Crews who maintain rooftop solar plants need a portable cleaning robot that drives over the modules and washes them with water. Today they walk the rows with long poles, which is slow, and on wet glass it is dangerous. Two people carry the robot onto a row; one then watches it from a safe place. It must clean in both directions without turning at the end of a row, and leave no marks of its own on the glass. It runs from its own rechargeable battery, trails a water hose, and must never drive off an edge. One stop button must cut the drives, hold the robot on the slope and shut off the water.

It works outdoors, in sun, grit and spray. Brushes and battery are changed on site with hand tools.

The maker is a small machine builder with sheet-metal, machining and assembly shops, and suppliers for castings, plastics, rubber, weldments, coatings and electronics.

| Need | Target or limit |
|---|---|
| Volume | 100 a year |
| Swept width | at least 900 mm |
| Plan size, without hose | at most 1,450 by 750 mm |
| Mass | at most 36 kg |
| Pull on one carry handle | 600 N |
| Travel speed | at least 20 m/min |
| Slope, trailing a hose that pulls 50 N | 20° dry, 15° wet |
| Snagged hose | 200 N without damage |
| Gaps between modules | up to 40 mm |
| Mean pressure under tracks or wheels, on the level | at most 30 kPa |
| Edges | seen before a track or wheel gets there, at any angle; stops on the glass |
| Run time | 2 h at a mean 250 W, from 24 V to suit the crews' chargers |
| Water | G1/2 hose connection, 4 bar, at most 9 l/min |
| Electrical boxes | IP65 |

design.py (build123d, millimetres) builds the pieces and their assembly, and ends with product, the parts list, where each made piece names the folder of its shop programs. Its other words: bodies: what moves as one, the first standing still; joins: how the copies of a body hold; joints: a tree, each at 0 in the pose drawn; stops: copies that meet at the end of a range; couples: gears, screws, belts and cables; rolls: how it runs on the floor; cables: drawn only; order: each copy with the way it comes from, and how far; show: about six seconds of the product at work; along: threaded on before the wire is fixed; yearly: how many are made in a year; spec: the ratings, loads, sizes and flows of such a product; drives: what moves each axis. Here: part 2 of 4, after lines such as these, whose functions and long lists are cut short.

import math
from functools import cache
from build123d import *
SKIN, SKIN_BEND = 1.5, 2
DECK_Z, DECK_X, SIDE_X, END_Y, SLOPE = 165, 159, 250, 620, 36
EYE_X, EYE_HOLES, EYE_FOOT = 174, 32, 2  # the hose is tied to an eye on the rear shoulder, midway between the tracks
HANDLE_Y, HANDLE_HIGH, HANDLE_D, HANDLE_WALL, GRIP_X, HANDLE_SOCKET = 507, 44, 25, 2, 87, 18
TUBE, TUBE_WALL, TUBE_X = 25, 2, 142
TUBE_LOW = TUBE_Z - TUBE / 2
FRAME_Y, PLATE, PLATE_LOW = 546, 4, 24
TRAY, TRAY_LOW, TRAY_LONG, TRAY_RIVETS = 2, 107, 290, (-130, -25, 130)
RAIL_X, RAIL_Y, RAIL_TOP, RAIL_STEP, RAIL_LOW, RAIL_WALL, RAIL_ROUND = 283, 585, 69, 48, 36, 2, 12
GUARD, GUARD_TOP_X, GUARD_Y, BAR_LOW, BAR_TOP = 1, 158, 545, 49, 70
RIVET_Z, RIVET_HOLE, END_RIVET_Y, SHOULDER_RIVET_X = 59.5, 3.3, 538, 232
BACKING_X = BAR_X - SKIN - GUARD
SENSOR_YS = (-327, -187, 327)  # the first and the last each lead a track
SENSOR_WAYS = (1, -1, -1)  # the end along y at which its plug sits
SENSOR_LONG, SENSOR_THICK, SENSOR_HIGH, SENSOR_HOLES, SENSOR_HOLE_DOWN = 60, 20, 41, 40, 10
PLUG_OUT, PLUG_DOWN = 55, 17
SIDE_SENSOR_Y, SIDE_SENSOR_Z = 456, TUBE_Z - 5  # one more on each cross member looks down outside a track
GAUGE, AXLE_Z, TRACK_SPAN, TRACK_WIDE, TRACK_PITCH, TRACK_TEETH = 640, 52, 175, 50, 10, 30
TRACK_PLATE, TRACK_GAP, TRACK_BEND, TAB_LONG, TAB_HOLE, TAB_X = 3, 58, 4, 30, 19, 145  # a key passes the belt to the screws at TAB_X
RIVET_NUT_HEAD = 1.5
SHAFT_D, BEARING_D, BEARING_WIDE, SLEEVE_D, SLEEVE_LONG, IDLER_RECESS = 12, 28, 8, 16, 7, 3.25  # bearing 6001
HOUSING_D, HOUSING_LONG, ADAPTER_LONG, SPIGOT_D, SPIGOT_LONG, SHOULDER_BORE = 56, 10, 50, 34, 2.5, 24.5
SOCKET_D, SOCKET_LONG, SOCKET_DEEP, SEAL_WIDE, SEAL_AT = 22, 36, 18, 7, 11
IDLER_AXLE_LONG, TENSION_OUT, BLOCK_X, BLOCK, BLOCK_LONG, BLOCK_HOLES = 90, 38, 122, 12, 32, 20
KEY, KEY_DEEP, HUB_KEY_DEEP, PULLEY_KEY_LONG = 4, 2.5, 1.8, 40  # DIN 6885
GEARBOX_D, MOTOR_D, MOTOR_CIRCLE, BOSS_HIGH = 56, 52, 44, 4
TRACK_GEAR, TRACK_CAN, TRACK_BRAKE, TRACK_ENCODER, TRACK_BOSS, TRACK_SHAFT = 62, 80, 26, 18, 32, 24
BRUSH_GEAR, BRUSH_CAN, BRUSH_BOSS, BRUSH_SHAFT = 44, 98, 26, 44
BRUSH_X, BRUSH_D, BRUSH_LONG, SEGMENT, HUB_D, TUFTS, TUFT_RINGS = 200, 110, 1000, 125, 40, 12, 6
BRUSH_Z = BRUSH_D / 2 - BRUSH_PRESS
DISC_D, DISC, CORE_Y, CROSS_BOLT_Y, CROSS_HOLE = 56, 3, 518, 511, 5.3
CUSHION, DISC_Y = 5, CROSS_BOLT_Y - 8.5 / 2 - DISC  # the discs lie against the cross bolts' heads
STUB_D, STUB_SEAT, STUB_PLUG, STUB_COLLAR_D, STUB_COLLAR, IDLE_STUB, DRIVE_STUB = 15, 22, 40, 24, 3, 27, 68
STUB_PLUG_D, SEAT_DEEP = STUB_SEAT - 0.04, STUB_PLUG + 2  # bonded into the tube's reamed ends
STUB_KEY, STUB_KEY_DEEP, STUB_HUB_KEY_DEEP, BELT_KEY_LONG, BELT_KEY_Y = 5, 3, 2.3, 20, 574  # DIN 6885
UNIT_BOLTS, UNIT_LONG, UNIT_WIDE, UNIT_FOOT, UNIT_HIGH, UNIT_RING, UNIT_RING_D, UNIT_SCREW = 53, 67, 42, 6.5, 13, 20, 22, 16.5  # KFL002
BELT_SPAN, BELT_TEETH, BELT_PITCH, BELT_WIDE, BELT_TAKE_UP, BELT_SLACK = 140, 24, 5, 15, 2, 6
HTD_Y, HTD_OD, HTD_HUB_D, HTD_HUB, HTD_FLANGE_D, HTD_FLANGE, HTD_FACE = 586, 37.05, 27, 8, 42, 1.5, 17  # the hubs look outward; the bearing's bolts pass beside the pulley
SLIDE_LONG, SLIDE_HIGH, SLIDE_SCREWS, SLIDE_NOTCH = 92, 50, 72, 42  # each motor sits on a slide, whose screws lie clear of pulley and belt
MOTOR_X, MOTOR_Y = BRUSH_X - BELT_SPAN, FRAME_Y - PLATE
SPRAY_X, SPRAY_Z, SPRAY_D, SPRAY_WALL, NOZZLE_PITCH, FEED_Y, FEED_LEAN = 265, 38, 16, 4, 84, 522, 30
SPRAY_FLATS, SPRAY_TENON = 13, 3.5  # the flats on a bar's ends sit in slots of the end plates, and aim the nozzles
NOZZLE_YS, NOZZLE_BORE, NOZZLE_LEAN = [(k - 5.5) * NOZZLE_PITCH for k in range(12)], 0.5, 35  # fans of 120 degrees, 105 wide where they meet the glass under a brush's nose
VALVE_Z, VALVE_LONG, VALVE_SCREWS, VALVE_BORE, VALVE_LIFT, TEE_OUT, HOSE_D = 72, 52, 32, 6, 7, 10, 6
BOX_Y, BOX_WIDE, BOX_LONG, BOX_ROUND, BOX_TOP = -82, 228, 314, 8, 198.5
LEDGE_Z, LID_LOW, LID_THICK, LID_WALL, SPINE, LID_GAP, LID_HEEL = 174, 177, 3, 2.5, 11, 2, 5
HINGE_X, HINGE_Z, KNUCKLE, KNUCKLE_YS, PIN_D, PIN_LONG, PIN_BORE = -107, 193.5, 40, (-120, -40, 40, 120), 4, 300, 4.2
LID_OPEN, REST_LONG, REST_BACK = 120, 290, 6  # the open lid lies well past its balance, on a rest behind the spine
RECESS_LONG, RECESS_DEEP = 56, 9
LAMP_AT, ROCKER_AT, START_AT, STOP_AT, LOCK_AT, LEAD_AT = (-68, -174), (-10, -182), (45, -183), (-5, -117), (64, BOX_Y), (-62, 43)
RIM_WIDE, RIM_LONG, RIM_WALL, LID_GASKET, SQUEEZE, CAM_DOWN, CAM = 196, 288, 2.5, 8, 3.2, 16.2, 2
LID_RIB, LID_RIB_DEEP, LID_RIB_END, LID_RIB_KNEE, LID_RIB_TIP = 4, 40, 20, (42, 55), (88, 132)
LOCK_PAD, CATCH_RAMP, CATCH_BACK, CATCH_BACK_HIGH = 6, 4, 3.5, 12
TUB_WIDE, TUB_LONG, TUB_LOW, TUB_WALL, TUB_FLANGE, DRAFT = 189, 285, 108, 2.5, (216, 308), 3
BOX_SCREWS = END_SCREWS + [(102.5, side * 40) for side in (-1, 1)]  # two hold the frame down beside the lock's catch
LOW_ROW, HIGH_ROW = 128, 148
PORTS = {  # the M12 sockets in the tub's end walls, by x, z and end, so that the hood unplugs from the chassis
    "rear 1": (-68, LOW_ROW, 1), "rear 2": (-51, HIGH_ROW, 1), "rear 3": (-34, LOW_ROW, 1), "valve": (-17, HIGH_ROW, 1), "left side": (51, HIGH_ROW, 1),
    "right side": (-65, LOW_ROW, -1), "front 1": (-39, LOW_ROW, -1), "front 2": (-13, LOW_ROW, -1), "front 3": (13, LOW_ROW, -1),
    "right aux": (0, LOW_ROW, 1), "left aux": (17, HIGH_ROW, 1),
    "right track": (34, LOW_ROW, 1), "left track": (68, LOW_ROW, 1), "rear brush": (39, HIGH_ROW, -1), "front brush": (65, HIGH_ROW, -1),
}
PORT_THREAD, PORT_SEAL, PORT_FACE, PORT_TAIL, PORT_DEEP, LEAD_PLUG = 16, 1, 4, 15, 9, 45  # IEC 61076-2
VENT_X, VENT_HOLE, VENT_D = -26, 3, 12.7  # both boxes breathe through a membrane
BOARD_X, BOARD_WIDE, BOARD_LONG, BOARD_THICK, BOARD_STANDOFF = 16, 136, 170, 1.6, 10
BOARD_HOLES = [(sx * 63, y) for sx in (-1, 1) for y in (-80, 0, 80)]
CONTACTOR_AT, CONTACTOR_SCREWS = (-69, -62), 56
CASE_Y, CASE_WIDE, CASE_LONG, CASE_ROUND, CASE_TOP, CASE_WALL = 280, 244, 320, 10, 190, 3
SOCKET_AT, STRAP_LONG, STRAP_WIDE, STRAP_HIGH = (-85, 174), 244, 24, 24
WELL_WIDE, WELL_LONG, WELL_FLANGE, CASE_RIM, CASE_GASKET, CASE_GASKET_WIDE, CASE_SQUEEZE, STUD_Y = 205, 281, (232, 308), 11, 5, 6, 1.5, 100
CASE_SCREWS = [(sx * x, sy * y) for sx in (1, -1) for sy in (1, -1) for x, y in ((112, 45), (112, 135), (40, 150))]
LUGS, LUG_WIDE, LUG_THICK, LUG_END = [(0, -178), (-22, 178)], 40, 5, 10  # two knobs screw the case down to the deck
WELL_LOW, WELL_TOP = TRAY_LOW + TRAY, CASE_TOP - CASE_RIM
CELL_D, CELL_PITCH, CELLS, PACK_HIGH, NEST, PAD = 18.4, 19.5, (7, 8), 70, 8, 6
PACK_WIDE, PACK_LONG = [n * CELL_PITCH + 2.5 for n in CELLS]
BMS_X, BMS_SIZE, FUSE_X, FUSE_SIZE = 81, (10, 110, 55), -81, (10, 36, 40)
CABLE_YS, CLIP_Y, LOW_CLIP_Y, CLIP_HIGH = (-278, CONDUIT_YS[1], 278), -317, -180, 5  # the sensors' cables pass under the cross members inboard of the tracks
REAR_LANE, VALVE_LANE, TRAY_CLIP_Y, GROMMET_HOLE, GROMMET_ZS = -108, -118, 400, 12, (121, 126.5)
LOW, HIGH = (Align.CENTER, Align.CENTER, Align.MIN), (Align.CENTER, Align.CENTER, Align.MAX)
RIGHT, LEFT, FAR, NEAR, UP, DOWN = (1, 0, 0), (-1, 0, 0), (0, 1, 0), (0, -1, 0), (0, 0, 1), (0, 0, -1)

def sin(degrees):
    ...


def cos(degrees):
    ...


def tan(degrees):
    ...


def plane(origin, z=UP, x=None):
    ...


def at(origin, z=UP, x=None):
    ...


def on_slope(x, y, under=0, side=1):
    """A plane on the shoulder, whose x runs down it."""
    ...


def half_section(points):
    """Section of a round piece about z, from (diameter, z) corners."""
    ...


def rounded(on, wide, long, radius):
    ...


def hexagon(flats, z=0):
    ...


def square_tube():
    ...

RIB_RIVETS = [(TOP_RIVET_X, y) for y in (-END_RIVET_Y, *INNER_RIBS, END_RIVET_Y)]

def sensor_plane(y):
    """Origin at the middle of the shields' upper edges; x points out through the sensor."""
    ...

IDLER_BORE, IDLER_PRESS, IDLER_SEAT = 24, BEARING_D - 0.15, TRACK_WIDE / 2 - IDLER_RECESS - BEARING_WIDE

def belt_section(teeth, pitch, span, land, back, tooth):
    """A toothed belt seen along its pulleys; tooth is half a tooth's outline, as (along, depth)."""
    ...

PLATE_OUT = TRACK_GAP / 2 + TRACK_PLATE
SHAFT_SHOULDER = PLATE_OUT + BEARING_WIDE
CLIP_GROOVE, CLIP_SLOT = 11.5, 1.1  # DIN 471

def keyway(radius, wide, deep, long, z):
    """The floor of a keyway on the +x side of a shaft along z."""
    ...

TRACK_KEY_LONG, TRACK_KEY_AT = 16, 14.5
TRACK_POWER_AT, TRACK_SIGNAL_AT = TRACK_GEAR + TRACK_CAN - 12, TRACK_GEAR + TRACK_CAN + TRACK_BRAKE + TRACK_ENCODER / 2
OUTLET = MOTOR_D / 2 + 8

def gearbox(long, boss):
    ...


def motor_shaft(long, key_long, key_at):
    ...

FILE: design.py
def can(start, long, outlet=None):
    with BuildPart() as part:
        with Locations((0, 0, -start)):
            Cylinder(MOTOR_D / 2, long, align=HIGH)
        chamfer(part.edges().filter_by(GeomType.CIRCLE), 0.8)
        if outlet:
            with Locations(outlet):
                Cylinder(6, 12, align=HIGH)
    return part.part


def make_track_gearbox():
    return gearbox(TRACK_GEAR, TRACK_BOSS)


def make_track_motor():
    return can(TRACK_GEAR, TRACK_CAN, at((-OUTLET, 0, -TRACK_POWER_AT), LEFT))


def make_track_brake():
    return can(TRACK_GEAR + TRACK_CAN, TRACK_BRAKE)


def make_track_encoder():
    return can(TRACK_GEAR + TRACK_CAN + TRACK_BRAKE, TRACK_ENCODER, at((-OUTLET, 0, -TRACK_SIGNAL_AT), LEFT))


def make_track_motor_shaft():
    return motor_shaft(TRACK_SHAFT, TRACK_KEY_LONG, TRACK_KEY_AT)


def make_brush_gearbox():
    return gearbox(BRUSH_GEAR, BRUSH_BOSS)


def make_brush_motor():
    return can(BRUSH_GEAR, BRUSH_CAN, at((0, 0, -BRUSH_GEAR - BRUSH_CAN - 8), DOWN))


def make_brush_motor_shaft():
    return motor_shaft(BRUSH_SHAFT, BELT_KEY_LONG, BELT_KEY_Y - MOTOR_Y)


# ---------------------------------------------------------------- brushes


def make_brush_tube():
    with BuildPart() as tube:
        extrude(square_tube(), amount=CORE_Y, both=True)
        with GridLocations(0, 2 * CROSS_BOLT_Y, 1, 2):
            Cylinder(CROSS_HOLE / 2, TUBE, mode=Mode.SUBTRACT)
        with Locations(at((0, CORE_Y, 0), NEAR), at((0, -CORE_Y, 0), FAR)):
            Cylinder(STUB_SEAT / 2, SEAT_DEEP, align=LOW, mode=Mode.SUBTRACT)
    return tube.part


@cache
def make_bristle_segment():
    """Rings of tufts, each half a step on from the last, in a hub with a square bore."""
    step, spread = SEGMENT / TUFT_RINGS, 9
    with BuildSketch() as tufts:
        Circle(HUB_D / 2 + 1)
        with PolarLocations(0, TUFTS):
            Polygon((HUB_D / 2, -3), (BRUSH_D / 2, -spread), (BRUSH_D / 2, spread), (HUB_D / 2, 3), align=None)
        Circle(BRUSH_D / 2, mode=Mode.INTERSECT)  # trimmed round
    with BuildPart() as segment:
        Cylinder(HUB_D / 2, SEGMENT, align=LOW)
        with BuildSketch(*[Plane.XY.offset((ring + 0.5) * step).rotated((0, 0, ring * 180 / TUFTS)) for ring in range(TUFT_RINGS)]):
            add(tufts.sketch)
        extrude(amount=0.44 * step, both=True)
        Box(TUBE + 0.2, TUBE + 0.2, SEGMENT, align=LOW, mode=Mode.SUBTRACT)
        split(bisect_by=Plane.XZ.offset(-BRUSH_Z))  # the tufts that stand on the glass are drawn as they sit, bent back by BRUSH_PRESS
    return segment.part


def make_brush_disc():
    with BuildPart() as disc:
        with BuildSketch():
            Circle(DISC_D / 2)
            Rectangle(TUBE + 0.4, TUBE + 0.4, mode=Mode.SUBTRACT)
        extrude(amount=DISC)
    return disc.part


def make_brush_cushion():
    """Keeps the segments together, and gives when their plastic hubs grow in the sun."""
    with BuildPart() as cushion:
        with BuildSketch():
            Circle(HUB_D / 2 + 3)
            Rectangle(TUBE, TUBE, mode=Mode.SUBTRACT)
        extrude(amount=CUSHION)
    return cushion.part


def stub_outline(long):
    """z = 0 is the end of the brush tube."""
    return [(STUB_PLUG_D - 2, -STUB_PLUG), (STUB_PLUG_D, 1 - STUB_PLUG), (STUB_PLUG_D, 0), (STUB_COLLAR_D, 0), (STUB_COLLAR_D, STUB_COLLAR), (STUB_D, STUB_COLLAR), (STUB_D, long - 1), (STUB_D - 2, long)]


def stub(long):
    with BuildPart() as part:
        revolve(half_section([(0, -STUB_PLUG), *stub_outline(long), (0, long)]), axis=Axis.Z)
        with Locations(at((0, 0, CROSS_BOLT_Y - CORE_Y), FAR)):
            Cylinder(CROSS_HOLE / 2, TUBE, mode=Mode.SUBTRACT)
    return part.part


def make_idle_stub():
    return stub(IDLE_STUB)


def make_drive_stub():
    with BuildPart() as part:
        add(stub(DRIVE_STUB))
        extrude(keyway(STUB_D / 2, STUB_KEY, STUB_KEY_DEEP, BELT_KEY_LONG, BELT_KEY_Y - CORE_Y), amount=STUB_KEY, mode=Mode.SUBTRACT)
    return part.part


def make_flange_housing():
    ear = (UNIT_LONG - UNIT_BOLTS) / 2
    lean = math.degrees(math.asin((UNIT_WIDE - 2 * ear) / UNIT_BOLTS))
    flank = [(x + radius * sin(lean), radius * cos(lean)) for x, radius in ((UNIT_BOLTS / 2, ear), (0, UNIT_WIDE / 2))]
    with BuildPart() as unit:
        with BuildSketch() as foot:
            Circle(UNIT_WIDE / 2)
            with GridLocations(UNIT_BOLTS, 0, 2, 1):
                Circle(ear)
            Polygon(*flank, *[(-x, y) for x, y in flank[::-1]], *[(-x, -y) for x, y in flank], *[(x, -y) for x, y in flank[::-1]], align=None)
            with GridLocations(UNIT_BOLTS, 0, 2, 1):
                Circle(7 / 2, mode=Mode.SUBTRACT)
        extrude(amount=UNIT_FOOT)
        Cylinder(19, UNIT_HIGH, align=LOW)
        chamfer(unit.edges().group_by(Axis.Z)[-1], 1.5)
        Cylinder(UNIT_RING_D / 2 + 0.05, UNIT_HIGH, align=LOW, mode=Mode.SUBTRACT)
    return unit.part


def make_flange_ring():
    with BuildPart() as ring:
        revolve(half_section([(STUB_D, 1), (UNIT_RING_D, 1), (UNIT_RING_D, UNIT_RING), (STUB_D, UNIT_RING)]), axis=Axis.Z)
        with Locations(at((0, 0, UNIT_SCREW), FAR)):
            Cylinder(4 / 2, UNIT_RING_D, align=LOW, mode=Mode.SUBTRACT)
    return ring.part


def timing_pulley(bore, key, key_deep, flanged):
    """HTD 5M, with its keyway toward +x; one set screw bears on the key, one on the shaft."""
    with BuildSketch() as groove:
        Polygon((0.3, 1.63), (-2.16, 1.53), (-2.16, -1.53), (0.3, -1.63), align=None)
        fillet(groove.vertices().sort_by(Axis.X)[:2], 1.48)
    with BuildPart() as pulley:
        with BuildSketch(Plane.XY.offset(HTD_HUB)):
            Circle(HTD_OD / 2)
            with PolarLocations(HTD_OD / 2, BELT_TEETH, 180 / BELT_TEETH):
                add(groove.sketch, mode=Mode.SUBTRACT)
        extrude(amount=HTD_FACE + 2 * HTD_FLANGE)
        if flanged:
            with Locations((0, 0, HTD_HUB), (0, 0, HTD_HUB + HTD_FLANGE + HTD_FACE)):
                Cylinder(HTD_FLANGE_D / 2, HTD_FLANGE, align=LOW)
        Cylinder(HTD_HUB_D / 2, HTD_HUB, align=LOW)
        Cylinder(bore / 2, 100, mode=Mode.SUBTRACT)
        Box(bore / 2 + key_deep, key, 100, align=(Align.MIN, Align.CENTER, Align.CENTER), mode=Mode.SUBTRACT)
        with Locations(at((0, 0, HTD_HUB / 2), RIGHT), at((0, 0, HTD_HUB / 2), FAR)):
            Cylinder(5 / 2, HTD_HUB_D, align=LOW, mode=Mode.SUBTRACT)
    return pulley.part


def make_motor_pulley():
    return timing_pulley(SHAFT_D, KEY, HUB_KEY_DEEP, True)


def make_brush_pulley():
    """Without flanges, so that the slack belt slips off."""
    return timing_pulley(STUB_D, STUB_KEY, STUB_HUB_KEY_DEEP, False)


def make_brush_belt():
    with BuildPart() as belt:
        extrude(belt_section(BELT_TEETH, BELT_PITCH, BELT_SPAN, HTD_OD / 2, HTD_OD / 2 + 1.74, [(0.58, 1.94), (1.3, 1.2), (1.6, 0)]), amount=BELT_WIDE / 2, both=True)
    return belt.part


# ---------------------------------------------------------------- water

FEED_WAY, NOZZLE_WAY = (-sin(FEED_LEAN), 0, cos(FEED_LEAN)), (-sin(NOZZLE_LEAN), 0, -cos(NOZZLE_LEAN))
SPRAY_END, SPRAY_TAP, SPRAY_DRILLED, HOSE_IN, FITTING_HIGH, TEE_MOUTH = FRAME_Y + SPRAY_TENON, 18, 21, 17, 19, 21


def make_spray_bar():
    with BuildPart() as bar:
        with BuildSketch(Plane.XZ):
            Circle(SPRAY_D / 2)
            Circle(SPRAY_D / 2 - SPRAY_WALL, mode=Mode.SUBTRACT)
        extrude(amount=SPRAY_END, both=True)
        with Locations(at((0, SPRAY_END, 0), NEAR), at((0, -SPRAY_END, 0), FAR)):
            Cylinder(10 / 2, SPRAY_TAP, align=LOW, mode=Mode.SUBTRACT)  # M10
            Cylinder(8.5 / 2, SPRAY_DRILLED, align=LOW, mode=Mode.SUBTRACT)
            with GridLocations(SPRAY_FLATS + SPRAY_WALL, 0, 2, 1):
                Box(SPRAY_WALL, SPRAY_D, SPRAY_TENON, align=LOW, mode=Mode.SUBTRACT)
        with Locations(*[at((0, y, 0), NOZZLE_WAY, FAR) for y in NOZZLE_YS]):
            Cylinder(5 / 2, SPRAY_D, align=LOW, mode=Mode.SUBTRACT)
        with Locations(at((0, FEED_Y, 0), FEED_WAY)):
            Cylinder(6 / 2, SPRAY_D, align=LOW, mode=Mode.SUBTRACT)
    return bar.part


def make_rear_spray_bar():
    with BuildPart() as bar:
        add(make_spray_bar())
        mirror(about=Plane.YZ, mode=Mode.REPLACE)
    return bar.part


def make_nozzle():
    with BuildPart() as nozzle:
        extrude(hexagon(7), amount=4)
        revolve(half_section([(0, -4), (5, -4), (5, 6), (3, 8), (0, 8)]), axis=Axis.Z)
        Cylinder(2.5 / 2, 10, mode=Mode.SUBTRACT)
        Cylinder(NOZZLE_BORE / 2, 20, mode=Mode.SUBTRACT)
        with Locations((0, 0, 8)):
            Box(6, 0.8, 2, mode=Mode.SUBTRACT)  # spreads the jet along the bar
    return nozzle.part


def make_hose_fitting():
    with BuildPart() as fitting:
        extrude(hexagon(12), amount=4)
        revolve(half_section([(0, -5), (6, -5), (6, 0), (11.8, 0), (11.8, FITTING_HIGH - 2.5), (10, FITTING_HIGH - 2.5), (10, FITTING_HIGH), (0, FITTING_HIGH)]), axis=Axis.Z)
        Cylinder(3 / 2, 50, mode=Mode.SUBTRACT)
        with Locations((0, 0, FITTING_HIGH)):
            Cylinder(HOSE_D / 2, HOSE_IN, align=HIGH, mode=Mode.SUBTRACT)
    return fitting.part


def make_hose_tee():
    """G1/8; the hoses leave along x."""
    high = PLATE + TEE_OUT
    with BuildPart() as tee:
        extrude(hexagon(13), amount=5)
        revolve(half_section([(0, -6), (9.7, -6), (9.7, 0), (12.8, 0), (12.8, high + 6), (11, high + 6.4), (0, high + 6.4)]), axis=Axis.Z)
        with Locations(at((0, 0, high), RIGHT)):
            Cylinder(5.9, 2 * TEE_MOUTH)
            Cylinder(4.2 / 2, 2 * TEE_MOUTH, mode=Mode.SUBTRACT)
        with Locations(at((TEE_MOUTH, 0, high), RIGHT), at((-TEE_MOUTH, 0, high), LEFT)):
            Cylinder(HOSE_D / 2, HOSE_IN, align=HIGH, mode=Mode.SUBTRACT)
        with Locations((0, 0, high + 3)):
            Cylinder(5 / 2, 40, align=HIGH, mode=Mode.SUBTRACT)
    return tee.part


def make_hose():
    start = Vector(TEE_MOUTH - HOSE_IN, FRAME_Y - TEE_OUT, VALVE_Z)
    end = Vector(SPRAY_X, FEED_Y, SPRAY_Z) + Vector(FEED_WAY) * (SPRAY_D / 2 + FITTING_HIGH - HOSE_IN)
    with BuildPart() as hose:
        with BuildLine() as line:  # over the brush's stub and bearing
            FilletPolyline(start, start + Vector(50, 0, 0), (130, FEED_Y, 105), (205, FEED_Y, 105), end + Vector(FEED_WAY) * 38, end, radius=30)
        with BuildSketch(plane(start, RIGHT)):
            Circle(HOSE_D / 2)
            Circle(HOSE_D / 2 - 1, mode=Mode.SUBTRACT)
        sweep(path=line.wire())
    return hose.part


def make_rear_hose():
    with BuildPart() as hose:
        add(make_hose())
        mirror(about=Plane.YZ, mode=Mode.REPLACE)
    return hose.part


VALVE_SEAT, COIL_LOW, COIL_HIGH = 22, 20, 34


def make_valve_body():
    """Its outlet face is z = 0, its G1/2 inlet looks along +z, and its coil stands on +y."""
    with BuildPart() as valve:
        extrude(rounded(Plane.XY, 28, 2 * COIL_LOW, 4), amount=VALVE_LONG)
        extrude(rounded(plane((0, COIL_LOW, VALVE_SEAT), FAR), 26, 32, 5), amount=COIL_HIGH)
        Cylinder(VALVE_BORE / 2, VALVE_LONG, align=LOW, mode=Mode.SUBTRACT)
        Cylinder(9.7 / 2, 8, align=LOW, mode=Mode.SUBTRACT)
        with Locations((0, 0, VALVE_LONG)):
            Cylinder(21 / 2, 12, align=HIGH, mode=Mode.SUBTRACT)
        with GridLocations(0, VALVE_SCREWS, 1, 2):
            Cylinder(5 / 2, 10, align=LOW, mode=Mode.SUBTRACT)
        with Locations(at((0, -4, VALVE_SEAT), FAR)):
            Cylinder(4.02, 20 + VALVE_LIFT, align=LOW, mode=Mode.SUBTRACT)
    return valve.part


def make_valve_plunger():
    with BuildPart() as plunger:
        with Locations(at((0, -4, VALVE_SEAT), FAR)):
            Cylinder(4, 20, align=LOW)
    return plunger.part


def make_hose_coupling():
    with BuildPart() as nipple:
        extrude(hexagon(24), amount=8)
        revolve(half_section([(0, -11), (21, -11), (21, 8), (19, 8), (19, 20), (14, 21), (14, 25), (17, 26), (16, 30), (16, 38), (14, 40), (0, 40)]), axis=Axis.Z)
        Cylinder(4.5, 100, mode=Mode.SUBTRACT)
    return nipple.part


# ---------------------------------------------------------------- control box; its middle is x = y = 0

LID_UNDER = BOX_TOP - LID_THICK
SPINE_X = SPINE - BOX_WIDE / 2
PANEL_HOLES = [(22.3, LAMP_AT), (12.2, START_AT), (16.2, STOP_AT), (20.2, LEAD_AT)]
KNUCKLE_R, PIN_PLUG = BOX_TOP - HINGE_Z, 8
PIN_END, PIN_MOUTH = BOX_LONG / 2 - PIN_PLUG, 5  # a plug shuts the pin in; without it the pin slides out


def opened(along, up=KNUCKLE_R):
    """The x and z of a point of the open lid, so far along it from the hinge and so far up from it; the default is its top face."""
    return HINGE_X + along * cos(LID_OPEN) - up * sin(LID_OPEN), HINGE_Z + along * sin(LID_OPEN) + up * cos(LID_OPEN)


def make_control_frame():
    """Stands on the deck: a ledge, the spine that carries the hinges, and the rim that the lid's gasket seals on."""
    back, cove, edge = -BOX_WIDE / 2, LID_HEEL + LID_GAP, SPINE_X + LID_GAP - HINGE_X - 1
    with BuildPart() as frame:
        extrude(rounded(Plane.XY.offset(DECK_Z), BOX_WIDE, BOX_LONG, BOX_ROUND), amount=LEDGE_Z - DECK_Z)
        with BuildSketch(Plane.XY.offset(LEDGE_Z)):
            RectangleRounded(BOX_WIDE, BOX_LONG, BOX_ROUND)
            with Locations((SPINE_X, 0)):
                Rectangle(BOX_WIDE, BOX_LONG, align=(Align.MIN, Align.CENTER), mode=Mode.SUBTRACT)
        extrude(amount=BOX_TOP - LEDGE_Z)
        fillet(frame.faces().sort_by(Axis.Z)[-1].edges(), 1.5)
        with BuildSketch(Plane.XZ):  # the cove round the lid's heel
            with Locations((SPINE_X, LEDGE_Z)):
                Rectangle(cove, cove, align=Align.MIN)
                with Locations((cove, cove)):
                    Circle(cove, mode=Mode.SUBTRACT)
        extrude(amount=BOX_LONG / 2, both=True)
        with BuildSketch(Plane.XZ):  # the open lid's rest
            Polygon((HINGE_X, BOX_TOP), (back - REST_BACK, BOX_TOP), (back - REST_BACK, HINGE_Z), (back, HINGE_Z - 2 * REST_BACK), (HINGE_X, HINGE_Z - 2 * REST_BACK), align=None)
        extrude(amount=REST_LONG / 2, both=True)
        extrude(rounded(Plane.XY.offset(LEDGE_Z), RIM_WIDE, RIM_LONG, 8), amount=LID_UNDER - LID_GASKET + SQUEEZE - LEDGE_Z)
        with Locations((RIM_WIDE / 2, 0, LEDGE_Z)):  # backs the rim behind the lock's catch
            Box(2 * CATCH_BACK, RECESS_LONG, CATCH_BACK_HIGH, align=LOW)
        extrude(rounded(Plane.XY.offset(DECK_Z), RIM_WIDE - 2 * RIM_WALL, RIM_LONG - 2 * RIM_WALL, 8 - RIM_WALL), amount=BOX_TOP - DECK_Z, mode=Mode.SUBTRACT)
        with Locations((0, 0, DECK_Z)):  # takes the tub's flange
            Box(TUB_FLANGE[0] + 1, TUB_FLANGE[1] + 1, TUB_WALL, align=LOW, mode=Mode.SUBTRACT)
        with BuildSketch(plane((RIM_WIDE / 2 - RIM_WALL - 5, 0, BOX_TOP - CAM_DOWN), RIGHT)):  # the lock's cam rides up a ramp under this
            Polygon((-19, 5), (-19, CATCH_RAMP), (-7, 0), (7, 0), (19, CATCH_RAMP), (19, 5), align=None)
        extrude(amount=6, both=True)
        with Locations(*[(x, y, DECK_Z + TUB_WALL) for x, y in BOX_SCREWS]):  # inserts M4
            Cylinder(9.4 / 2, 11, align=LOW)
            Cylinder(5 / 2, 8, align=LOW, mode=Mode.SUBTRACT)
        with BuildSketch(Plane.XZ):  # the lid's rear edge swings into this groove, whose rear flank is the stop
            Polygon(opened(edge), opened(edge, -1), opened(2 * edge, -1), opened(2 * edge), align=None)
        extrude(amount=BOX_LONG / 2, both=True, mode=Mode.SUBTRACT)
        with BuildSketch(*[Plane.XZ.offset(y) for y in KNUCKLE_YS]):
            low, rear = HINGE_Z - KNUCKLE_R - 0.5, opened(2)[0]
            Polygon((SPINE_X + 1, BOX_TOP + 1), (SPINE_X + 1, low), (rear, low), opened(2), opened(2 * edge), align=None)
        extrude(amount=KNUCKLE / 2 + 0.5, both=True, mode=Mode.SUBTRACT)
        with Locations(at((HINGE_X, BOX_LONG / 2, HINGE_Z), NEAR)):  # the pin slides in from the far end
            Cylinder(PIN_BORE / 2, PIN_PLUG + PIN_LONG + 0.3, align=LOW, mode=Mode.SUBTRACT)
            Cylinder(PIN_MOUTH / 2, PIN_PLUG, align=LOW, mode=Mode.SUBTRACT)
    return frame.part


def make_control_lid():
    rear, high = SPINE_X + LID_GAP, BOX_TOP - LID_LOW
    with BuildPart() as lid:
        with BuildSketch(Plane.XY.offset(LID_LOW)):
            RectangleRounded(BOX_WIDE, BOX_LONG, BOX_ROUND)
            with Locations((rear, 0)):
                Rectangle(BOX_WIDE, BOX_LONG, align=(Align.MAX, Align.CENTER), mode=Mode.SUBTRACT)
        extrude(amount=high)
        fillet([e for e in lid.edges().group_by(Axis.Z)[-1] if e.center().X > rear + 1], 1.5)
        with BuildSketch(*[Plane.XZ.offset(side * (BOX_LONG / 2 - LID_WALL)) for side in (1, -1)]):  # the round heel of each side wall
            with Locations((rear, LID_LOW)):
                Rectangle(LID_HEEL, LID_HEEL, align=Align.MIN)
                with Locations((LID_HEEL, LID_HEEL)):
                    Circle(LID_HEEL, mode=Mode.SUBTRACT)
        extrude(amount=LID_WALL, both=True, mode=Mode.SUBTRACT)
        with BuildSketch(Plane.XY.offset(LID_LOW)):
            RectangleRounded(BOX_WIDE - 2 * LID_WALL, BOX_LONG - 2 * LID_WALL, BOX_ROUND - LID_WALL)
            with Locations((BOX_WIDE / 2, 0)):
                RectangleRounded(2 * (RECESS_DEEP + LID_WALL), RECESS_LONG + 2 * LID_WALL, 4 + LID_WALL, mode=Mode.SUBTRACT)
            with Locations((BOX_WIDE / 2, 0)):  # the finger recess
                RectangleRounded(2 * RECESS_DEEP, RECESS_LONG, 4)
        extrude(amount=high - LID_THICK, mode=Mode.SUBTRACT)
        with BuildSketch(*[Plane.XZ.offset(y) for y in KNUCKLE_YS]):  # close-set knuckles hold the rear edge down on the gasket
            with Locations((HINGE_X, HINGE_Z)):
                Circle(KNUCKLE_R)
                Rectangle(rear + 1 - HINGE_X, KNUCKLE_R, align=Align.MIN)
                Circle(PIN_BORE / 2, mode=Mode.SUBTRACT)
        extrude(amount=KNUCKLE / 2, both=True)
        (knee_x, knee_y), (tip_x, tip_y), half = LID_RIB_KNEE, LID_RIB_TIP, LID_RIB / 2
        spine = [(tip_x, -tip_y), (knee_x, -knee_y), (knee_x, knee_y), (tip_x, tip_y)]
        with BuildSketch(Plane.XY.offset(LID_UNDER)):  # ribs lead the lock's pull to the corners, so that the gasket is pressed all round
            Polygon(*[(x + half, y) for x, y in spine], *[(x - half, y) for x, y in spine[::-1]], align=None)
        extrude(amount=LID_RIB_DEEP, dir=DOWN)
        with BuildSketch(*[Plane.XZ.offset(side * knee_y) for side in (1, -1)]):
            Polygon((-tip_x, LID_UNDER), (-tip_x, LID_UNDER - 3), (knee_x, LID_UNDER - LID_RIB_DEEP), (knee_x, LID_UNDER), align=None)
        extrude(amount=half, both=True)
        with BuildSketch(Plane.XZ):  # the ribs taper, so that their tips swing clear of the tub
            deep, front = LID_UNDER - LID_RIB_DEEP, tip_x + half
            Polygon((knee_x + half, deep), (front, deep), (front, LID_UNDER - LID_RIB_END), align=None)
        extrude(amount=tip_y, both=True, mode=Mode.SUBTRACT)
        with Locations((knee_x, 0, LID_UNDER)):  # a pad takes the lock's pull to the ribs
            Box(front - knee_x, 2 * knee_y, LOCK_PAD, align=(Align.MIN, Align.CENTER, Align.MAX))
        with BuildSketch(Plane.XY.offset(BOX_TOP)):
            with Locations((0, -BOX_Y)):
                with Locations(LOCK_AT):
                    Circle(19.2 / 2)
                    Rectangle(20, 16.2, mode=Mode.INTERSECT)
                for d, spot in PANEL_HOLES:
                    with Locations(spot):
                        Circle(d / 2)
                with Locations(ROCKER_AT):
                    Rectangle(22.2, 30.2)
        extrude(amount=-LID_THICK - LOCK_PAD, mode=Mode.SUBTRACT)
    return lid.part


def band(z, wide, long, radius, across):
    """A closed band about that middle line."""
    with BuildSketch(Plane.XY.offset(z)) as outline:
        RectangleRounded(wide + across, long + across, radius + across / 2)
        RectangleRounded(wide - across, long - across, radius - across / 2, mode=Mode.SUBTRACT)
    return outline.sketch


def gasket(thick, across, *middle):
    """Soft closed-cell EPDM foam, drawn free."""
    with BuildPart() as ring:
        extrude(band(0, *middle, across), amount=thick)
    return ring.part


def make_lid_gasket():
    """Square in section, so that it doesn't roll, and of the softest grade (14 kPa at 25%), so that one lock presses it all round."""
    return gasket(LID_GASKET, LID_GASKET, RIM_WIDE - RIM_WALL, RIM_LONG - RIM_WALL, 7)


def tub_body(wide, long, deep, inset):
    """A drafted, round-cornered body that hangs from z = 0, so far inside the tub's outer skin."""
    floor, shrink = deep - inset, 2 * (inset + (deep - inset) * tan(DRAFT))
    with BuildPart() as body:
        loft([rounded(Plane.XY.offset(-floor), wide - shrink, long - shrink, 14 - shrink / 2),
              rounded(Plane.XY.offset(TUB_WALL), wide - 2 * inset + 2 * TUB_WALL * tan(DRAFT), long - 2 * inset + 2 * TUB_WALL * tan(DRAFT), 14 - inset + TUB_WALL * tan(DRAFT))], ruled=True)
        fillet(body.edges().group_by(Axis.Z)[0], 8 - inset)
    return body.part


def tub(wide, long, deep, flange):
    """A formed tub; the underside of its flange is z = 0."""
    with BuildPart() as part:
        add(tub_body(wide, long, deep, 0))
        Box(*flange, TUB_WALL, align=LOW)
        add(tub_body(wide, long, deep, TUB_WALL), mode=Mode.SUBTRACT)
    return part.part


TUB_DEEP = DECK_Z - TUB_LOW
CONTACTOR_HOLES = [(CONTACTOR_AT[0], CONTACTOR_AT[1] - BOX_Y + side * CONTACTOR_SCREWS / 2) for side in (1, -1)]
TUB_FLOOR_HOLES = [(3.4, BOARD_X + x, y) for x, y in BOARD_HOLES] + [(4.5, *spot) for spot in CONTACTOR_HOLES]


def wall_plane(long, flange_z, x, z, end):
    """On the outside of a tub's end wall, in the tub's coordinates."""
    return plane((x, end * (long / 2 - (flange_z - z) * tan(DRAFT)), z - flange_z), (0, end * cos(DRAFT), -sin(DRAFT)))


PORT_PLANES = {name: wall_plane(TUB_LONG, DECK_Z, *spot) for name, spot in PORTS.items()}
PORT_HOLE, TUB_VENT = PORT_THREAD + 0.2, wall_plane(TUB_LONG, DECK_Z, VENT_X, HIGH_ROW, -1)


def make_control_tub():
    with BuildPart() as part:
        add(tub(TUB_WIDE, TUB_LONG, TUB_DEEP, TUB_FLANGE))
        with Locations(*BOX_SCREWS):
            Cylinder(4.5 / 2, TUB_WALL, align=LOW, mode=Mode.SUBTRACT)
        for d, x, y in TUB_FLOOR_HOLES:
            with Locations((x, y, -TUB_DEEP)):
                Cylinder(d / 2, 10, mode=Mode.SUBTRACT)
        with Locations(*PORT_PLANES.values()):
            Cylinder(PORT_HOLE / 2, 10, mode=Mode.SUBTRACT)
        with Locations(TUB_VENT):
            Cylinder(VENT_HOLE / 2, 10, mode=Mode.SUBTRACT)
    return part.part


def make_controller_board():
    with BuildPart() as board:
        with BuildSketch():
            Rectangle(BOARD_WIDE, BOARD_LONG)
            with Locations(*BOARD_HOLES):
                Circle(3.2 / 2, mode=Mode.SUBTRACT)
        extrude(amount=BOARD_THICK)
    return board.part


CONTACTOR_HIGH, CONTACTOR_FOOT = 34, 3
CONTACTOR_STUDS, COIL_TAGS = [(-6, 9), (6, 9)], [(-6, -11), (6, -11)]


def make_contactor():
    with BuildPart() as contactor:
        with BuildSketch():
            SlotCenterToCenter(CONTACTOR_SCREWS, 14, rotation=90)
            with GridLocations(0, CONTACTOR_SCREWS, 1, 2):
                Circle(4.5 / 2, mode=Mode.SUBTRACT)
        extrude(amount=CONTACTOR_FOOT)
        extrude(rounded(Plane.XY, 30, 38, 4), amount=CONTACTOR_HIGH)
        with Locations(*[(x, y, CONTACTOR_HIGH) for x, y in CONTACTOR_STUDS]):
            Cylinder(2.5, 6, align=LOW)
        with Locations(*[(x, y, CONTACTOR_HIGH) for x, y in COIL_TAGS]):
            Box(0.8, 4.8, 6, align=LOW)
    return contactor.part


# Panel parts: the panel's outer face is z = 0. Each comes with a thin gasket under its collar, which isn't drawn


def ring_nut(thread, flats, thick):
    with BuildPart() as nut:
        extrude(hexagon(flats), amount=-thick)
        Cylinder(thread / 2, thick, align=HIGH, mode=Mode.SUBTRACT)
    return nut.part


LAMP_DEEP, STOP_DEEP, ROCKER_DEEP, START_DEEP, TAG = 34, 28, 22, 18, 6

def tags(deep, apart):
    """Two terminals under a panel part."""
    with BuildSketch(Plane.XY.offset(-deep)) as pair:
        with GridLocations(0, apart, 1, 2):
            Rectangle(4.8, 0.8)
    return pair.sketch


def make_lamp_body():
    with BuildPart() as body:
        revolve(half_section([(0, -LAMP_DEEP), (22, -LAMP_DEEP), (22, 0), (29, 0), (29, 5), (0, 5)]), axis=Axis.Z)
        extrude(tags(LAMP_DEEP, 8), amount=-TAG)
    return body.part


def make_lamp_lens():
    with BuildPart() as lens:
        with Locations((0, 0, 5)):
            Cylinder(14.2, 11, align=LOW)
        fillet(lens.edges().group_by(Axis.Z)[-1], 2)
        with Locations((0, 0, 16)):  # the sounder's slots
            with PolarLocations(8, 6):
                Box(4, 1.2, 2, mode=Mode.SUBTRACT)
    return lens.part


def make_rocker_body():
    with BuildPart() as body:
        extrude(rounded(Plane.XY, 34, 44, 3), amount=3)
        Box(22, 30, ROCKER_DEEP, align=HIGH)
        with BuildSketch(Plane.YZ):  # catches under the lid
            Polygon((-15.7, -LID_THICK), (-15, -10), (15, -10), (15.7, -LID_THICK), align=None)
        extrude(amount=6, both=True)
        extrude(tags(ROCKER_DEEP, 8), amount=-TAG)
    return body.part


def make_rocker_boot():
    with BuildPart() as boot:
        loft([rounded(Plane.XY.offset(3), 26, 35, 3), rounded(plane((0, 1, 13), (0, -sin(10), cos(10))), 21, 24, 4)])
        fillet(boot.faces().sort_by(Axis.Z)[-1].edges(), 2)
    return boot.part


def make_start_button():
    with BuildPart() as button:
        revolve(half_section([(0, -START_DEEP), (12, -START_DEEP), (12, 0), (19, 0), (19, 2), (17, 3), (11, 3), (10, 9), (0, 9)]), axis=Axis.Z)
        fillet(button.edges().group_by(Axis.Z)[-1], 2)
        extrude(tags(START_DEEP, 8), amount=-TAG)
    return button.part


STOP_TRAVEL = 4


def make_stop_body():
    with BuildPart() as body:
        revolve(half_section([(0, -STOP_DEEP), (16, -STOP_DEEP), (16, 0), (25, 0), (25, 9), (13, 9), (13, 0), (0, 0)]), axis=Axis.Z)
        extrude(tags(STOP_DEEP, 8), amount=-TAG)
    return body.part


def make_stop_head():
    with BuildPart() as head:
        revolve(half_section([(0, STOP_TRAVEL), (12.8, STOP_TRAVEL), (12.8, 13.5), (25.4, 13.5), (25.4, 8), (28, 8), (28, 20), (0, 20)]), axis=Axis.Z)
        fillet(head.edges().group_by(Axis.Z)[-1], 2.5)
    return head.part


def make_lock_barrel():
    with BuildPart() as barrel:
        Cylinder(19 / 2, CAM_DOWN - 0.2, align=HIGH)
        Box(19, 16, 2 * CAM_DOWN, mode=Mode.INTERSECT)
        revolve(half_section([(0, 0), (30, 0), (30, 1), (26, 2.5), (0, 2.5)]), axis=Axis.Z)
        Cylinder(13.1 / 2, 3 * CAM_DOWN, mode=Mode.SUBTRACT)
    return barrel.part


def make_lock_plug():
    with BuildPart() as plug:
        with Locations((0, 0, 2.5)):
            Cylinder(13 / 2, CAM_DOWN + 2.5, align=HIGH)
            Box(2.3, 8, 20, mode=Mode.SUBTRACT)
        with Locations((0, 0, -CAM_DOWN)):  # the square that drives the cam
            Box(8, 8, CAM - 0.2, align=HIGH)
            Cylinder(4 / 2, 15, mode=Mode.SUBTRACT)
    return plug.part


def make_lock_cam():
    with BuildPart() as cam:
        with BuildSketch():
            with Locations((-8, 0)):
                RectangleRounded(38, 16, 5, align=(Align.MIN, Align.CENTER))
            Rectangle(8.1, 8.1, mode=Mode.SUBTRACT)
        extrude(amount=-CAM)
        chamfer(cam.faces().sort_by(Axis.Z)[-1].outer_wire().edges(), 1.4)  # draws the lid down on its gasket
    return cam.part


GLAND_OUT, GLAND_IN = 24, 10
GLAND_SEAL, GLAND_SEAL_SET = 2, 1.6  # free and squeezed
LEAD_D = 10


def make_lead_gland():
    """M20 x 1.5."""
    with BuildPart() as body:
        revolve(half_section([(0, -GLAND_IN), (20, -GLAND_IN), (20, 0), (22, 0), (22, 8), (24.6, 8), (24.6, GLAND_OUT), (0, GLAND_OUT)]), axis=Axis.Z)
        fillet(body.edges().group_by(Axis.Z)[-1], 5)
        extrude(hexagon(25), amount=5.5)
        extrude(hexagon(25, 7), amount=9)
        Cylinder(LEAD_D / 2 + 0.2, 3 * GLAND_OUT, mode=Mode.SUBTRACT)
    return body.part


@cache
def make_port_socket():
    """An M12 panel socket; its contacts aren't drawn."""
    floor = PORT_FACE - PORT_DEEP
    with BuildPart() as socket:
        revolve(half_section([(0, -PORT_TAIL), (PORT_THREAD, -PORT_TAIL), (PORT_THREAD, PORT_SEAL), (20, PORT_SEAL), (20, PORT_FACE - 0.4), (19.2, PORT_FACE), (12, PORT_FACE), (12, floor), (0, floor)]), axis=Axis.Z)
    return socket.part


PLUG_REACH = PORT_DEEP - 0.5


@cache
def make_port_plug():
    """The moulded M12 plug of a lead, with its knurled screw; its shoulder is z = 0."""
    end = LEAD_PLUG - PLUG_REACH
    with BuildPart() as plug:
        revolve(half_section([(0, -PLUG_REACH), (11.2, -PLUG_REACH), (12, 0.4 - PLUG_REACH), (12, 0), (15, 0), (15, 7), (14, 7), (14, 24), (9, end), (0, end)]), axis=Axis.Z)
        with PolarLocations(7.6, 18):
            Box(0.8, 0.8, 7, align=LOW, mode=Mode.SUBTRACT)
    return plug.part


# ---------------------------------------------------------------- battery case; its middle is x = y = 0

CASE_HIGH = CASE_TOP - DECK_Z - 0.5
WELL_DEEP = WELL_TOP - TUB_WALL - WELL_LOW
WELL_VENT = wall_plane(WELL_LONG, WELL_TOP - TUB_WALL, VENT_X, HIGH_ROW, 1)
CASE_SEAL = (WELL_WIDE + 3, WELL_LONG + 3, 15.5)  # the gasket's middle line
CASE_HOLES = [(5.5, 0, STUD_Y), (5.5, 0, -STUD_Y), (22.2, SOCKET_AT[0], SOCKET_AT[1] - CASE_Y)]


def make_battery_lid():
    """Its top is z = 0. A rim under it takes the gasket, and the screws that draw the tub's flange up against it."""
    flare, (wide, long, radius) = 2 * CASE_HIGH * tan(DRAFT), CASE_SEAL
    deck, root = DECK_Z - CASE_TOP, CASE_LONG / 2 - CASE_WALL
    with BuildPart() as lid:
        loft([rounded(Plane.XY.offset(-CASE_HIGH), CASE_WIDE, CASE_LONG, CASE_ROUND), rounded(Plane.XY, CASE_WIDE - flare, CASE_LONG - flare, CASE_ROUND - flare / 2)], ruled=True)
        fillet(lid.edges().group_by(Axis.Z)[-1], 4)
        for x, y in LUGS:  # each with a web at both sides
            side = math.copysign(1, y)
            with BuildSketch(Plane.XY.offset(deck)):
                with Locations((x, y)):
                    RectangleRounded(LUG_WIDE, 2 * LUG_END, 4)
                    with Locations((0, side * (root - abs(y)) / 2)):
                        Rectangle(LUG_WIDE, abs(y) - root)
                    Circle(6.5 / 2, mode=Mode.SUBTRACT)
            extrude(amount=LUG_THICK)
            with BuildSketch(*[Plane.YZ.offset(x + way * (LUG_WIDE - CASE_WALL) / 2) for way in (1, -1)]):
                Polygon(*[(side * root, deck + LUG_THICK), (y, deck + LUG_THICK), (side * root, -7)][::int(side)], align=None)
            extrude(amount=CASE_WALL / 2, both=True)
        extrude(rounded(Plane.XY.offset(-CASE_HIGH), CASE_WIDE - 2 * CASE_WALL, CASE_LONG - 2 * CASE_WALL, CASE_ROUND - CASE_WALL), amount=CASE_HIGH - CASE_RIM, mode=Mode.SUBTRACT)
        extrude(rounded(Plane.XY.offset(-CASE_RIM), wide - 10, long - 10, radius - 5), amount=CASE_RIM - CASE_WALL, mode=Mode.SUBTRACT)
        extrude(band(-CASE_RIM, *CASE_SEAL, CASE_GASKET_WIDE + 1), amount=CASE_GASKET - CASE_SQUEEZE, mode=Mode.SUBTRACT)
        with Locations(*[(x, y, -CASE_RIM) for x, y in CASE_SCREWS]):  # inserts M3
            Cylinder(4 / 2, 7, align=LOW, mode=Mode.SUBTRACT)
        for d, x, y in CASE_HOLES:
            with Locations((x, y)):
                Cylinder(d / 2, 10, mode=Mode.SUBTRACT)
    return lid.part


def make_battery_tub():
    with BuildPart() as part:
        add(tub(WELL_WIDE, WELL_LONG, WELL_DEEP, WELL_FLANGE))
        with Locations(*CASE_SCREWS):
            Cylinder(3.6 / 2, TUB_WALL, align=LOW, mode=Mode.SUBTRACT)
        with Locations(WELL_VENT):
            Cylinder(VENT_HOLE / 2, 10, mode=Mode.SUBTRACT)
    return part.part


def make_battery_gasket():
    return gasket(CASE_GASKET, CASE_GASKET_WIDE, *CASE_SEAL)


NEST_SIZE = (WELL_WIDE - 19, WELL_LONG - 19, 10)


def make_foam_nest():
    with BuildPart() as nest:
        with BuildSketch():
            RectangleRounded(*NEST_SIZE)
            Rectangle(PACK_WIDE, PACK_LONG, mode=Mode.SUBTRACT)
            for x, size in ((BMS_X, BMS_SIZE), (FUSE_X, FUSE_SIZE)):
                with Locations((x, 0)):
                    Rectangle(*size[:2], mode=Mode.SUBTRACT)
        extrude(amount=NEST)
    return nest.part


def make_foam_pad():
    with BuildPart() as pad:
        extrude(rounded(Plane.XY, PACK_WIDE - 20, PACK_LONG - 20, 8), amount=PAD)
    return pad.part


def make_cell_pack():
    """Cells of size 18650 between two holders."""
    with BuildPart() as pack:
        with Locations((0, 0, 0), (0, 0, PACK_HIGH - 9)):
            Box(PACK_WIDE, PACK_LONG, 9, align=LOW)
        with GridLocations(CELL_PITCH, CELL_PITCH, *CELLS):
            Cylinder(CELL_D / 2, PACK_HIGH - 2, align=LOW)
    return pack.part


def make_battery_management():
    """A potted board between two cooling plates."""
    with BuildPart() as unit:
        Box(*BMS_SIZE, align=LOW)
        with Locations((0, 0, BMS_SIZE[2])):
            Box(BMS_SIZE[0] - 4, BMS_SIZE[1] - 6, 3, mode=Mode.SUBTRACT)
    return unit.part


def make_fuse_holder():
    with BuildPart() as holder:
        Box(*FUSE_SIZE, align=LOW)
        chamfer(holder.edges().group_by(Axis.Z)[-1], 2)
    return holder.part


def make_strap_handle():
    end, cap, cap_high = STRAP_LONG / 2, 52, 17
    foot = end - cap
    with BuildPart() as handle:
        with BuildSketch(Plane.YZ):
            with BuildLine():
                Polyline((-foot, 5), (-end + 10, 5), (-end + 10, cap_high - 2), (-foot, cap_high - 2))
                ThreePointArc((-foot, cap_high - 2), (0, STRAP_HIGH), (foot, cap_high - 2))
                Polyline((foot, cap_high - 2), (end - 10, cap_high - 2), (end - 10, 5), (foot, 5))
                ThreePointArc((foot, 5), (0, STRAP_HIGH - 8), (-foot, 5))
            make_face()
        extrude(amount=STRAP_WIDE / 2 - 2, both=True)
        for side in (1, -1):
            middle = side * (end - cap / 2)
            with BuildPart() as end_cap:
                with Locations((0, middle, 3)):
                    Box(STRAP_WIDE, cap, cap_high - 3, align=LOW)
                fillet(end_cap.edges().group_by(Axis.Z)[-1] + end_cap.edges().filter_by(Axis.Z), 3.5)
            with Locations((0, middle, 0)):
                Box(STRAP_WIDE - 4, cap - 4, 3, align=LOW)
            with Locations((0, middle + side * 10, cap_high)):
                Box(3, cap - 16, 3, mode=Mode.SUBTRACT)
            with Locations((0, side * STUD_Y, 0)):
                Cylinder(5 / 2, 12, align=HIGH)  # stud M5
    return handle.part


SOCKET_HIGH, SOCKET_UNDER, POWER_PLUG_HIGH, TETHER = 12, 18, 75, 1


def make_battery_socket():
    with BuildPart() as socket:
        revolve(half_section([(0, -SOCKET_UNDER), (22, -SOCKET_UNDER), (22, TETHER), (33, TETHER), (33, 2.5), (26, 2.5), (26, 4), (19, 4), (19, SOCKET_HIGH), (14, SOCKET_HIGH), (14, 4), (0, 4)]), axis=Axis.Z)
        extrude(tags(SOCKET_UNDER, 8), amount=-TAG)
    return socket.part


def make_socket_cap():
    """The rubber cap stands open beside the plug, on a tether whose ring seals the socket."""
    with BuildPart() as cap:
        with Locations(at((-4, -14, 38), NEAR)):
            Cylinder(14.5, 9, align=LOW)
        fillet(cap.edges().group_by(Axis.Y)[0], 3)
        with Locations((-3, -18, 0)):
            Box(8, 2.5, 28, align=LOW)
        Cylinder(18, TETHER, align=LOW)
        Cylinder(22 / 2, TETHER, align=LOW, mode=Mode.SUBTRACT)
    return cap.part


def make_battery_plug():
    with BuildPart() as plug:
        revolve(half_section([(0, 4.5), (13.8, 4.5), (13.8, SOCKET_HIGH), (19, SOCKET_HIGH), (19, 4), (25, 4), (25, 48), (23, 50), (23, 68), (19, POWER_PLUG_HIGH), (0, POWER_PLUG_HIGH)]), axis=Axis.Z)
        with Locations((0, 0, 14)):
            with PolarLocations(12.9, 12):
                Cylinder(1.1, 24, align=LOW, mode=Mode.SUBTRACT)
    return plug.part


# ---------------------------------------------------------------- standard parts


@cache
def make_star_knob():
    """DIN 6336, with an M5 x 20 stud."""
    with BuildPart() as knob:
        with BuildSketch(Plane.XY.offset(8)) as star:
            Circle(26 / 2)
            with PolarLocations(15, 7):
                Circle(3.8, mode=Mode.SUBTRACT)
            fillet(star.vertices(), 1.5)
        extrude(amount=9)
        fillet(knob.edges().group_by(Axis.Z)[-1], 1.2)
        revolve(half_section([(0, -20), (4, -20), (5, -19.5), (5, 0), (13, 0), (14, 8), (0, 8)]), axis=Axis.Z)
        with Locations((0, 0, 17)):
            Cylinder(5, 1.6, mode=Mode.SUBTRACT)
    return knob.part


CAP_HEADS = {5: (8.5, 4), 6: (10, 5), 8: (13, 6)}  # ISO 4762: head, key
BUTTON_HEADS = {3: (5.7, 1.65, 2), 4: (7.6, 2.2, 2.5), 5: (9.5, 2.75, 3)}  # ISO 7380: head, height, key
FLANGED_HEADS = {5: (11.8, 1, 2.75, 3), 6: (13.6, 1.2, 3.3, 4), 10: (21.9, 2, 5.5, 6)}  # ISO 7380-2: flange, its height, the head's height, key
CLINCH_NUTS = {5: (6.4, 8.7, 2), 6: (8.7, 11, 4)}  # shank, body, height
NUTS = {4: (7, 3.2, 5), 5: (8, 4.7, 6.2), 6: (10, 5.2, 7)}  # flats, height, height with a nylon insert


def shank(d, long):
    return [(0, -long), (d - 1, -long), (d, 0.5 - long), (d, 0)]


@cache
def cap_screw(d, long):
    head, key = CAP_HEADS[d]
    with BuildPart() as screw:
        revolve(half_section(shank(d, long) + [(head, 0), (head, 0.9 * d), (0.9 * head, d), (0, d)]), axis=Axis.Z)
        extrude(hexagon(key, d), amount=-0.55 * d, mode=Mode.SUBTRACT)
    return screw.part


@cache
def button_screw(d, long):
    head, high, key = BUTTON_HEADS[d]
    with BuildPart() as screw:
        revolve(half_section(shank(d, long) + [(head, 0), (head, 0.15 * high), (0.9 * head, 0.4 * high), (0.68 * head, 0.75 * high), (0.42 * head, high), (0, high)]), axis=Axis.Z)
        extrude(hexagon(key, high), amount=-0.6 * high, mode=Mode.SUBTRACT)
    return screw.part


@cache
def flanged_screw(d, long):
    flange, rim, high, key = FLANGED_HEADS[d]
    with BuildPart() as screw:
        revolve(half_section(shank(d, long) + [(flange, 0), (flange, rim), (0.76 * flange, rim), (0.6 * flange, 0.8 * high), (0.4 * flange, high), (0, high)]), axis=Axis.Z)
        extrude(hexagon(key, high), amount=-0.6 * high, mode=Mode.SUBTRACT)
    return screw.part


@cache
def clinch_nut(d):
    neck, body, high = CLINCH_NUTS[d]
    with BuildPart() as part:
        revolve(half_section([(d, -0.9), (neck, -0.9), (neck, 0), (body, 0), (body, high), (d, high)]), axis=Axis.Z)
    return part.part


@cache
def hexagon_bolt(d, long):
    with BuildPart() as bolt:
        revolve(half_section(shank(d, long) + [(0, 0)]), axis=Axis.Z)
        extrude(hexagon(NUTS[d][0]), amount=0.7 * d)
    return bolt.part


@cache
def set_screw(d, long):
    with BuildPart() as screw:
        revolve(half_section(shank(d, long) + [(0, 0)]), axis=Axis.Z)
        extrude(hexagon(d / 2), amount=-0.4 * long, mode=Mode.SUBTRACT)
    return screw.part


@cache
def nut(d, locking=False):
    flats, high, locked = NUTS[d]
    with BuildPart() as part:
        extrude(hexagon(flats), amount=high)
        if locking:
            Cylinder(0.45 * flats, locked, align=LOW)
        Cylinder(d / 2, locked, align=LOW, mode=Mode.SUBTRACT)
    return part.part


@cache
def ring(bore, outside, high):
    with BuildPart() as part:
        Cylinder(outside / 2, high, align=LOW)
        Cylinder(bore / 2, high, align=LOW, mode=Mode.SUBTRACT)
    return part.part


@cache
def insert(d):
    with BuildPart() as part:
        revolve(half_section([(d, -6), (d + 1, -6), (d + 1, 0), (d, 0)]), axis=Axis.Z)
    return part.part


RIVET_NUTS = {4: (6, 9, 0.8, 4.5, 5, 11), 5: (7, 10, 1, 5.6, 6.5, 12), 6: (9, 13, RIVET_NUT_HEAD, 7.2, 7.5, 14)}  # hole, head and its height, the neck's bore and length, length


@cache
def rivet_nut(d):
    hole, head, high, neck, plain, long = RIVET_NUTS[d]
    with BuildPart() as part:
        revolve(half_section([(d, -long), (hole, -long), (hole, 0), (head, 0), (head, high), (neck, high), (neck, -plain), (d, -plain)]), axis=Axis.Z)
    return part.part


@cache
def blind_rivet(d, grip):
    """Drawn set."""
    with BuildPart() as rivet:
        revolve(half_section([(0, -grip - d), (1.1 * d, -grip - d), (1.45 * d, -grip - 0.4 * d), (1.4 * d, -grip), (d, -grip), (d, 0), (2.05 * d, 0), (2.05 * d, 0.12 * d),
                              (1.4 * d, 0.3 * d), (0.6 * d, 0.38 * d), (0.6 * d, 0), (0, 0)]), axis=Axis.Z)
    return rivet.part


def make_standoff():
    with BuildPart() as standoff:
        extrude(hexagon(5.5), amount=BOARD_STANDOFF)
        Cylinder(3 / 2, BOARD_STANDOFF, align=LOW, mode=Mode.SUBTRACT)
    return standoff.part


def parallel_key(size, long):
    with BuildPart() as key:
        with BuildSketch():
            SlotOverall(long, size)
        extrude(amount=size)
    return key.part


def make_circlip():
    with BuildPart() as clip:
        with BuildSketch():
            with Locations((0, 0.3)):
                Circle(7.2)
            with Locations((-3.3, -6.7), (3.3, -6.7)):
                Circle(2)
                Circle(0.85, mode=Mode.SUBTRACT)
            Circle(CLIP_GROOVE / 2, mode=Mode.SUBTRACT)
            Rectangle(3.3, 12, align=(Align.CENTER, Align.MAX), mode=Mode.SUBTRACT)
        extrude(amount=1)
    return clip.part


def make_shaft_seal():
    with BuildPart() as seal:
        revolve(half_section([(TRACK_BOSS + 0.2, 0), (TRACK_BOSS + 0.2, SEAL_WIDE), (29, SEAL_WIDE), (29, 1.5), (25, 1.5), (25, 6), (23, 6), (SOCKET_D, 5), (23.5, 0)]), axis=Axis.Z)
    return seal.part


def make_hinge_plug():
    with BuildPart() as plug:
        Cylinder(PIN_MOUTH / 2 + 0.5, PIN_PLUG, align=LOW)
        chamfer(plug.edges().filter_by(GeomType.CIRCLE), 0.8)
    return plug.part


def make_hinge_pin():
    with BuildPart() as pin:
        Cylinder(PIN_D / 2, PIN_LONG, align=LOW)
        chamfer(pin.edges().filter_by(GeomType.CIRCLE), 0.5)
    return pin.part


def make_cable_clip():
    """Self-adhesive; the cable lies along x."""
    with BuildPart() as clip:
        extrude(rounded(Plane.XY, 14, 14, 2), amount=1.6)
        with Locations((0, 0, CLIP_HIGH)):
            Box(8, 9, 7)
            Cylinder(6.2 / 2, 8, rotation=(0, 90, 0), mode=Mode.SUBTRACT)
            Box(8, 3.5, 4, align=LOW, mode=Mode.SUBTRACT)
    return clip.part


def make_grommet():
    with BuildPart() as grommet:
        with Locations((0, 0, 1), (0, 0, -TRAY - 1)):
            Cylinder(15 / 2, 2)
        fillet(grommet.edges(), 0.8)
        Cylinder(GROMMET_HOLE / 2, TRAY, align=HIGH)
        Cylinder(8 / 2, 10, mode=Mode.SUBTRACT)
    return grommet.part


def make_vent_membrane():
    with BuildPart() as vent:
        Cylinder(VENT_D / 2, 0.3, align=LOW)
    return vent.part


# ---------------------------------------------------------------- where the copies stand


def each(outer, inner):
    return [a * b for a in outer for b in inner]


def along(*heights):
    return [Pos(0, 0, z) for z in heights]


def facing(spots, z, way):
    return [at((x, y, z), way) for x, y in spots]


def hub_screws(shaft, key, key_deep):
    return [at((shaft / 2 - key_deep + key + 6, 0, HTD_HUB / 2), RIGHT), at((0, shaft / 2 + 6, HTD_HUB / 2), FAR)]


HERE = Pos(0, 0, 0)
HALVES = [HERE, Rot(0, 0, 180)]  # front and rear, or near and far
SIGNS = (1, -1)
OUTSIDE_Y, DECK_UNDER = FRAME_Y + PLATE, DECK_Z - SKIN
CORNERS = [(sx, sy) for sx in SIGNS for sy in SIGNS]
END_PLATES = each(HALVES, [at((0, -FRAME_Y, 0), NEAR)])
HANDLES = [Pos(0, side * HANDLE_Y, DECK_Z) for side in SIGNS]
FEET = each(each(HANDLES, HALVES), [Pos(TUBE_X, 0, 0)])

SHIELDS = each(HALVES, [sensor_plane(y).location for y in SENSOR_YS])
SENSORS = [place * HALVES[way < 0] for place, way in zip(SHIELDS, 2 * SENSOR_WAYS)]
WEDGES = each(HALVES, [Pos(0, y, 0) for y in SENSOR_YS])
RIB_HEADS = each(HALVES, [*facing(RIB_RIVETS, TUBE_LOW, UP), *[on_slope(SHOULDER_RIVET_X, side * END_RIVET_Y, SKIN).location for side in SIGNS]])
RIB_GRIP, RAIL_GRIP = SKIN + GUARD, RAIL_X - BACKING_X + SKIN
INSIDE_X = TUBE_X - TUBE / 2
SIDE_SENSORS = each(HALVES, [Pos(INSIDE_X - RIVET_NUTS[4][2] - SENSOR_THICK / 2, SIDE_SENSOR_Y, SIDE_SENSOR_Z + SENSOR_HOLE_DOWN) * HALVES[1]])  # left and right
PLUG_SEAT = at((0, SENSOR_LONG / 2 + 3, -PLUG_DOWN), FAR)
EYE = on_slope(EYE_X, 0, side=-1).location

TRACKS = each(HALVES, [Pos(0, GAUGE / 2, 0)])  # left and right
TRACK_PLATES = each(TRACKS, [Pos(0, -PLATE_OUT, 0), Pos(0, TRACK_GAP / 2, 0)])
TAB_SCREWS = [(side * TAB_X, TAB_HOLE) for side in SIGNS]
DRIVES, IDLERS = [each(TRACKS, [at((side * TRACK_SPAN / 2, 0, AXLE_Z), FAR)]) for side in SIGNS]
ADAPTERS = each(DRIVES, [at((0, 0, -PLATE_OUT), DOWN)])
TRACK_MOTORS = each(DRIVES, along(-PLATE_OUT - ADAPTER_LONG))
DRIVE_BEARINGS = each(DRIVES, along(-SHAFT_SHOULDER, PLATE_OUT))
IDLER_BEARINGS = each(IDLERS, along(-IDLER_SEAT - BEARING_WIDE, IDLER_SEAT))
BLOCKS = each(TRACKS, [at((-BLOCK_X, side * PLATE_OUT, AXLE_Z), (0, side, 0), UP) for side in (-1, 1)])

BRUSHES = [Pos(side * BRUSH_X, 0, BRUSH_Z) for side in SIGNS]  # front and rear
ENDS = [(-1, NEAR), (1, FAR)]
FLANGES = each(BRUSHES, [at((0, side * FRAME_Y, 0), (0, -side, 0)) for side, _ in ENDS])
FLANGE_BOLTS = [(side * UNIT_BOLTS / 2, 0) for side in SIGNS]
BRUSH_MOTORS = [at((side * MOTOR_X, -MOTOR_Y, BRUSH_Z), NEAR) for side in SIGNS]
SLIDE_HOLES = [(side * SLIDE_SCREWS / 2, 0) for side in SIGNS]
MOTOR_PULLEYS = each(BRUSH_MOTORS, [at((0, 0, HTD_Y - MOTOR_Y), DOWN)])
BRUSH_PULLEYS = each(BRUSHES, [at((0, -HTD_Y, 0), FAR)])

SPRAYS = [Pos(side * SPRAY_X, 0, SPRAY_Z) for side in SIGNS]  # front and rear


def on_bars(way, ys):
    return [bar * at((0, y, 0), (side * way[0], 0, way[2]), FAR) * Pos(0, 0, SPRAY_D / 2) for bar, side in zip(SPRAYS, SIGNS) for y in ys]


VALVE = at((0, OUTSIDE_Y, VALVE_Z), FAR, LEFT)

BOX, CASE = Pos(0, BOX_Y, 0), Pos(0, CASE_Y, 0)
TUB = BOX * Pos(0, 0, DECK_Z)
TUB_FLOOR = TUB_LOW + TUB_WALL
STANDOFFS = [(BOARD_X + x, BOX_Y + y) for x, y in BOARD_HOLES]
WALL_PORTS = {name: TUB * wall.location for name, wall in PORT_PLANES.items()}
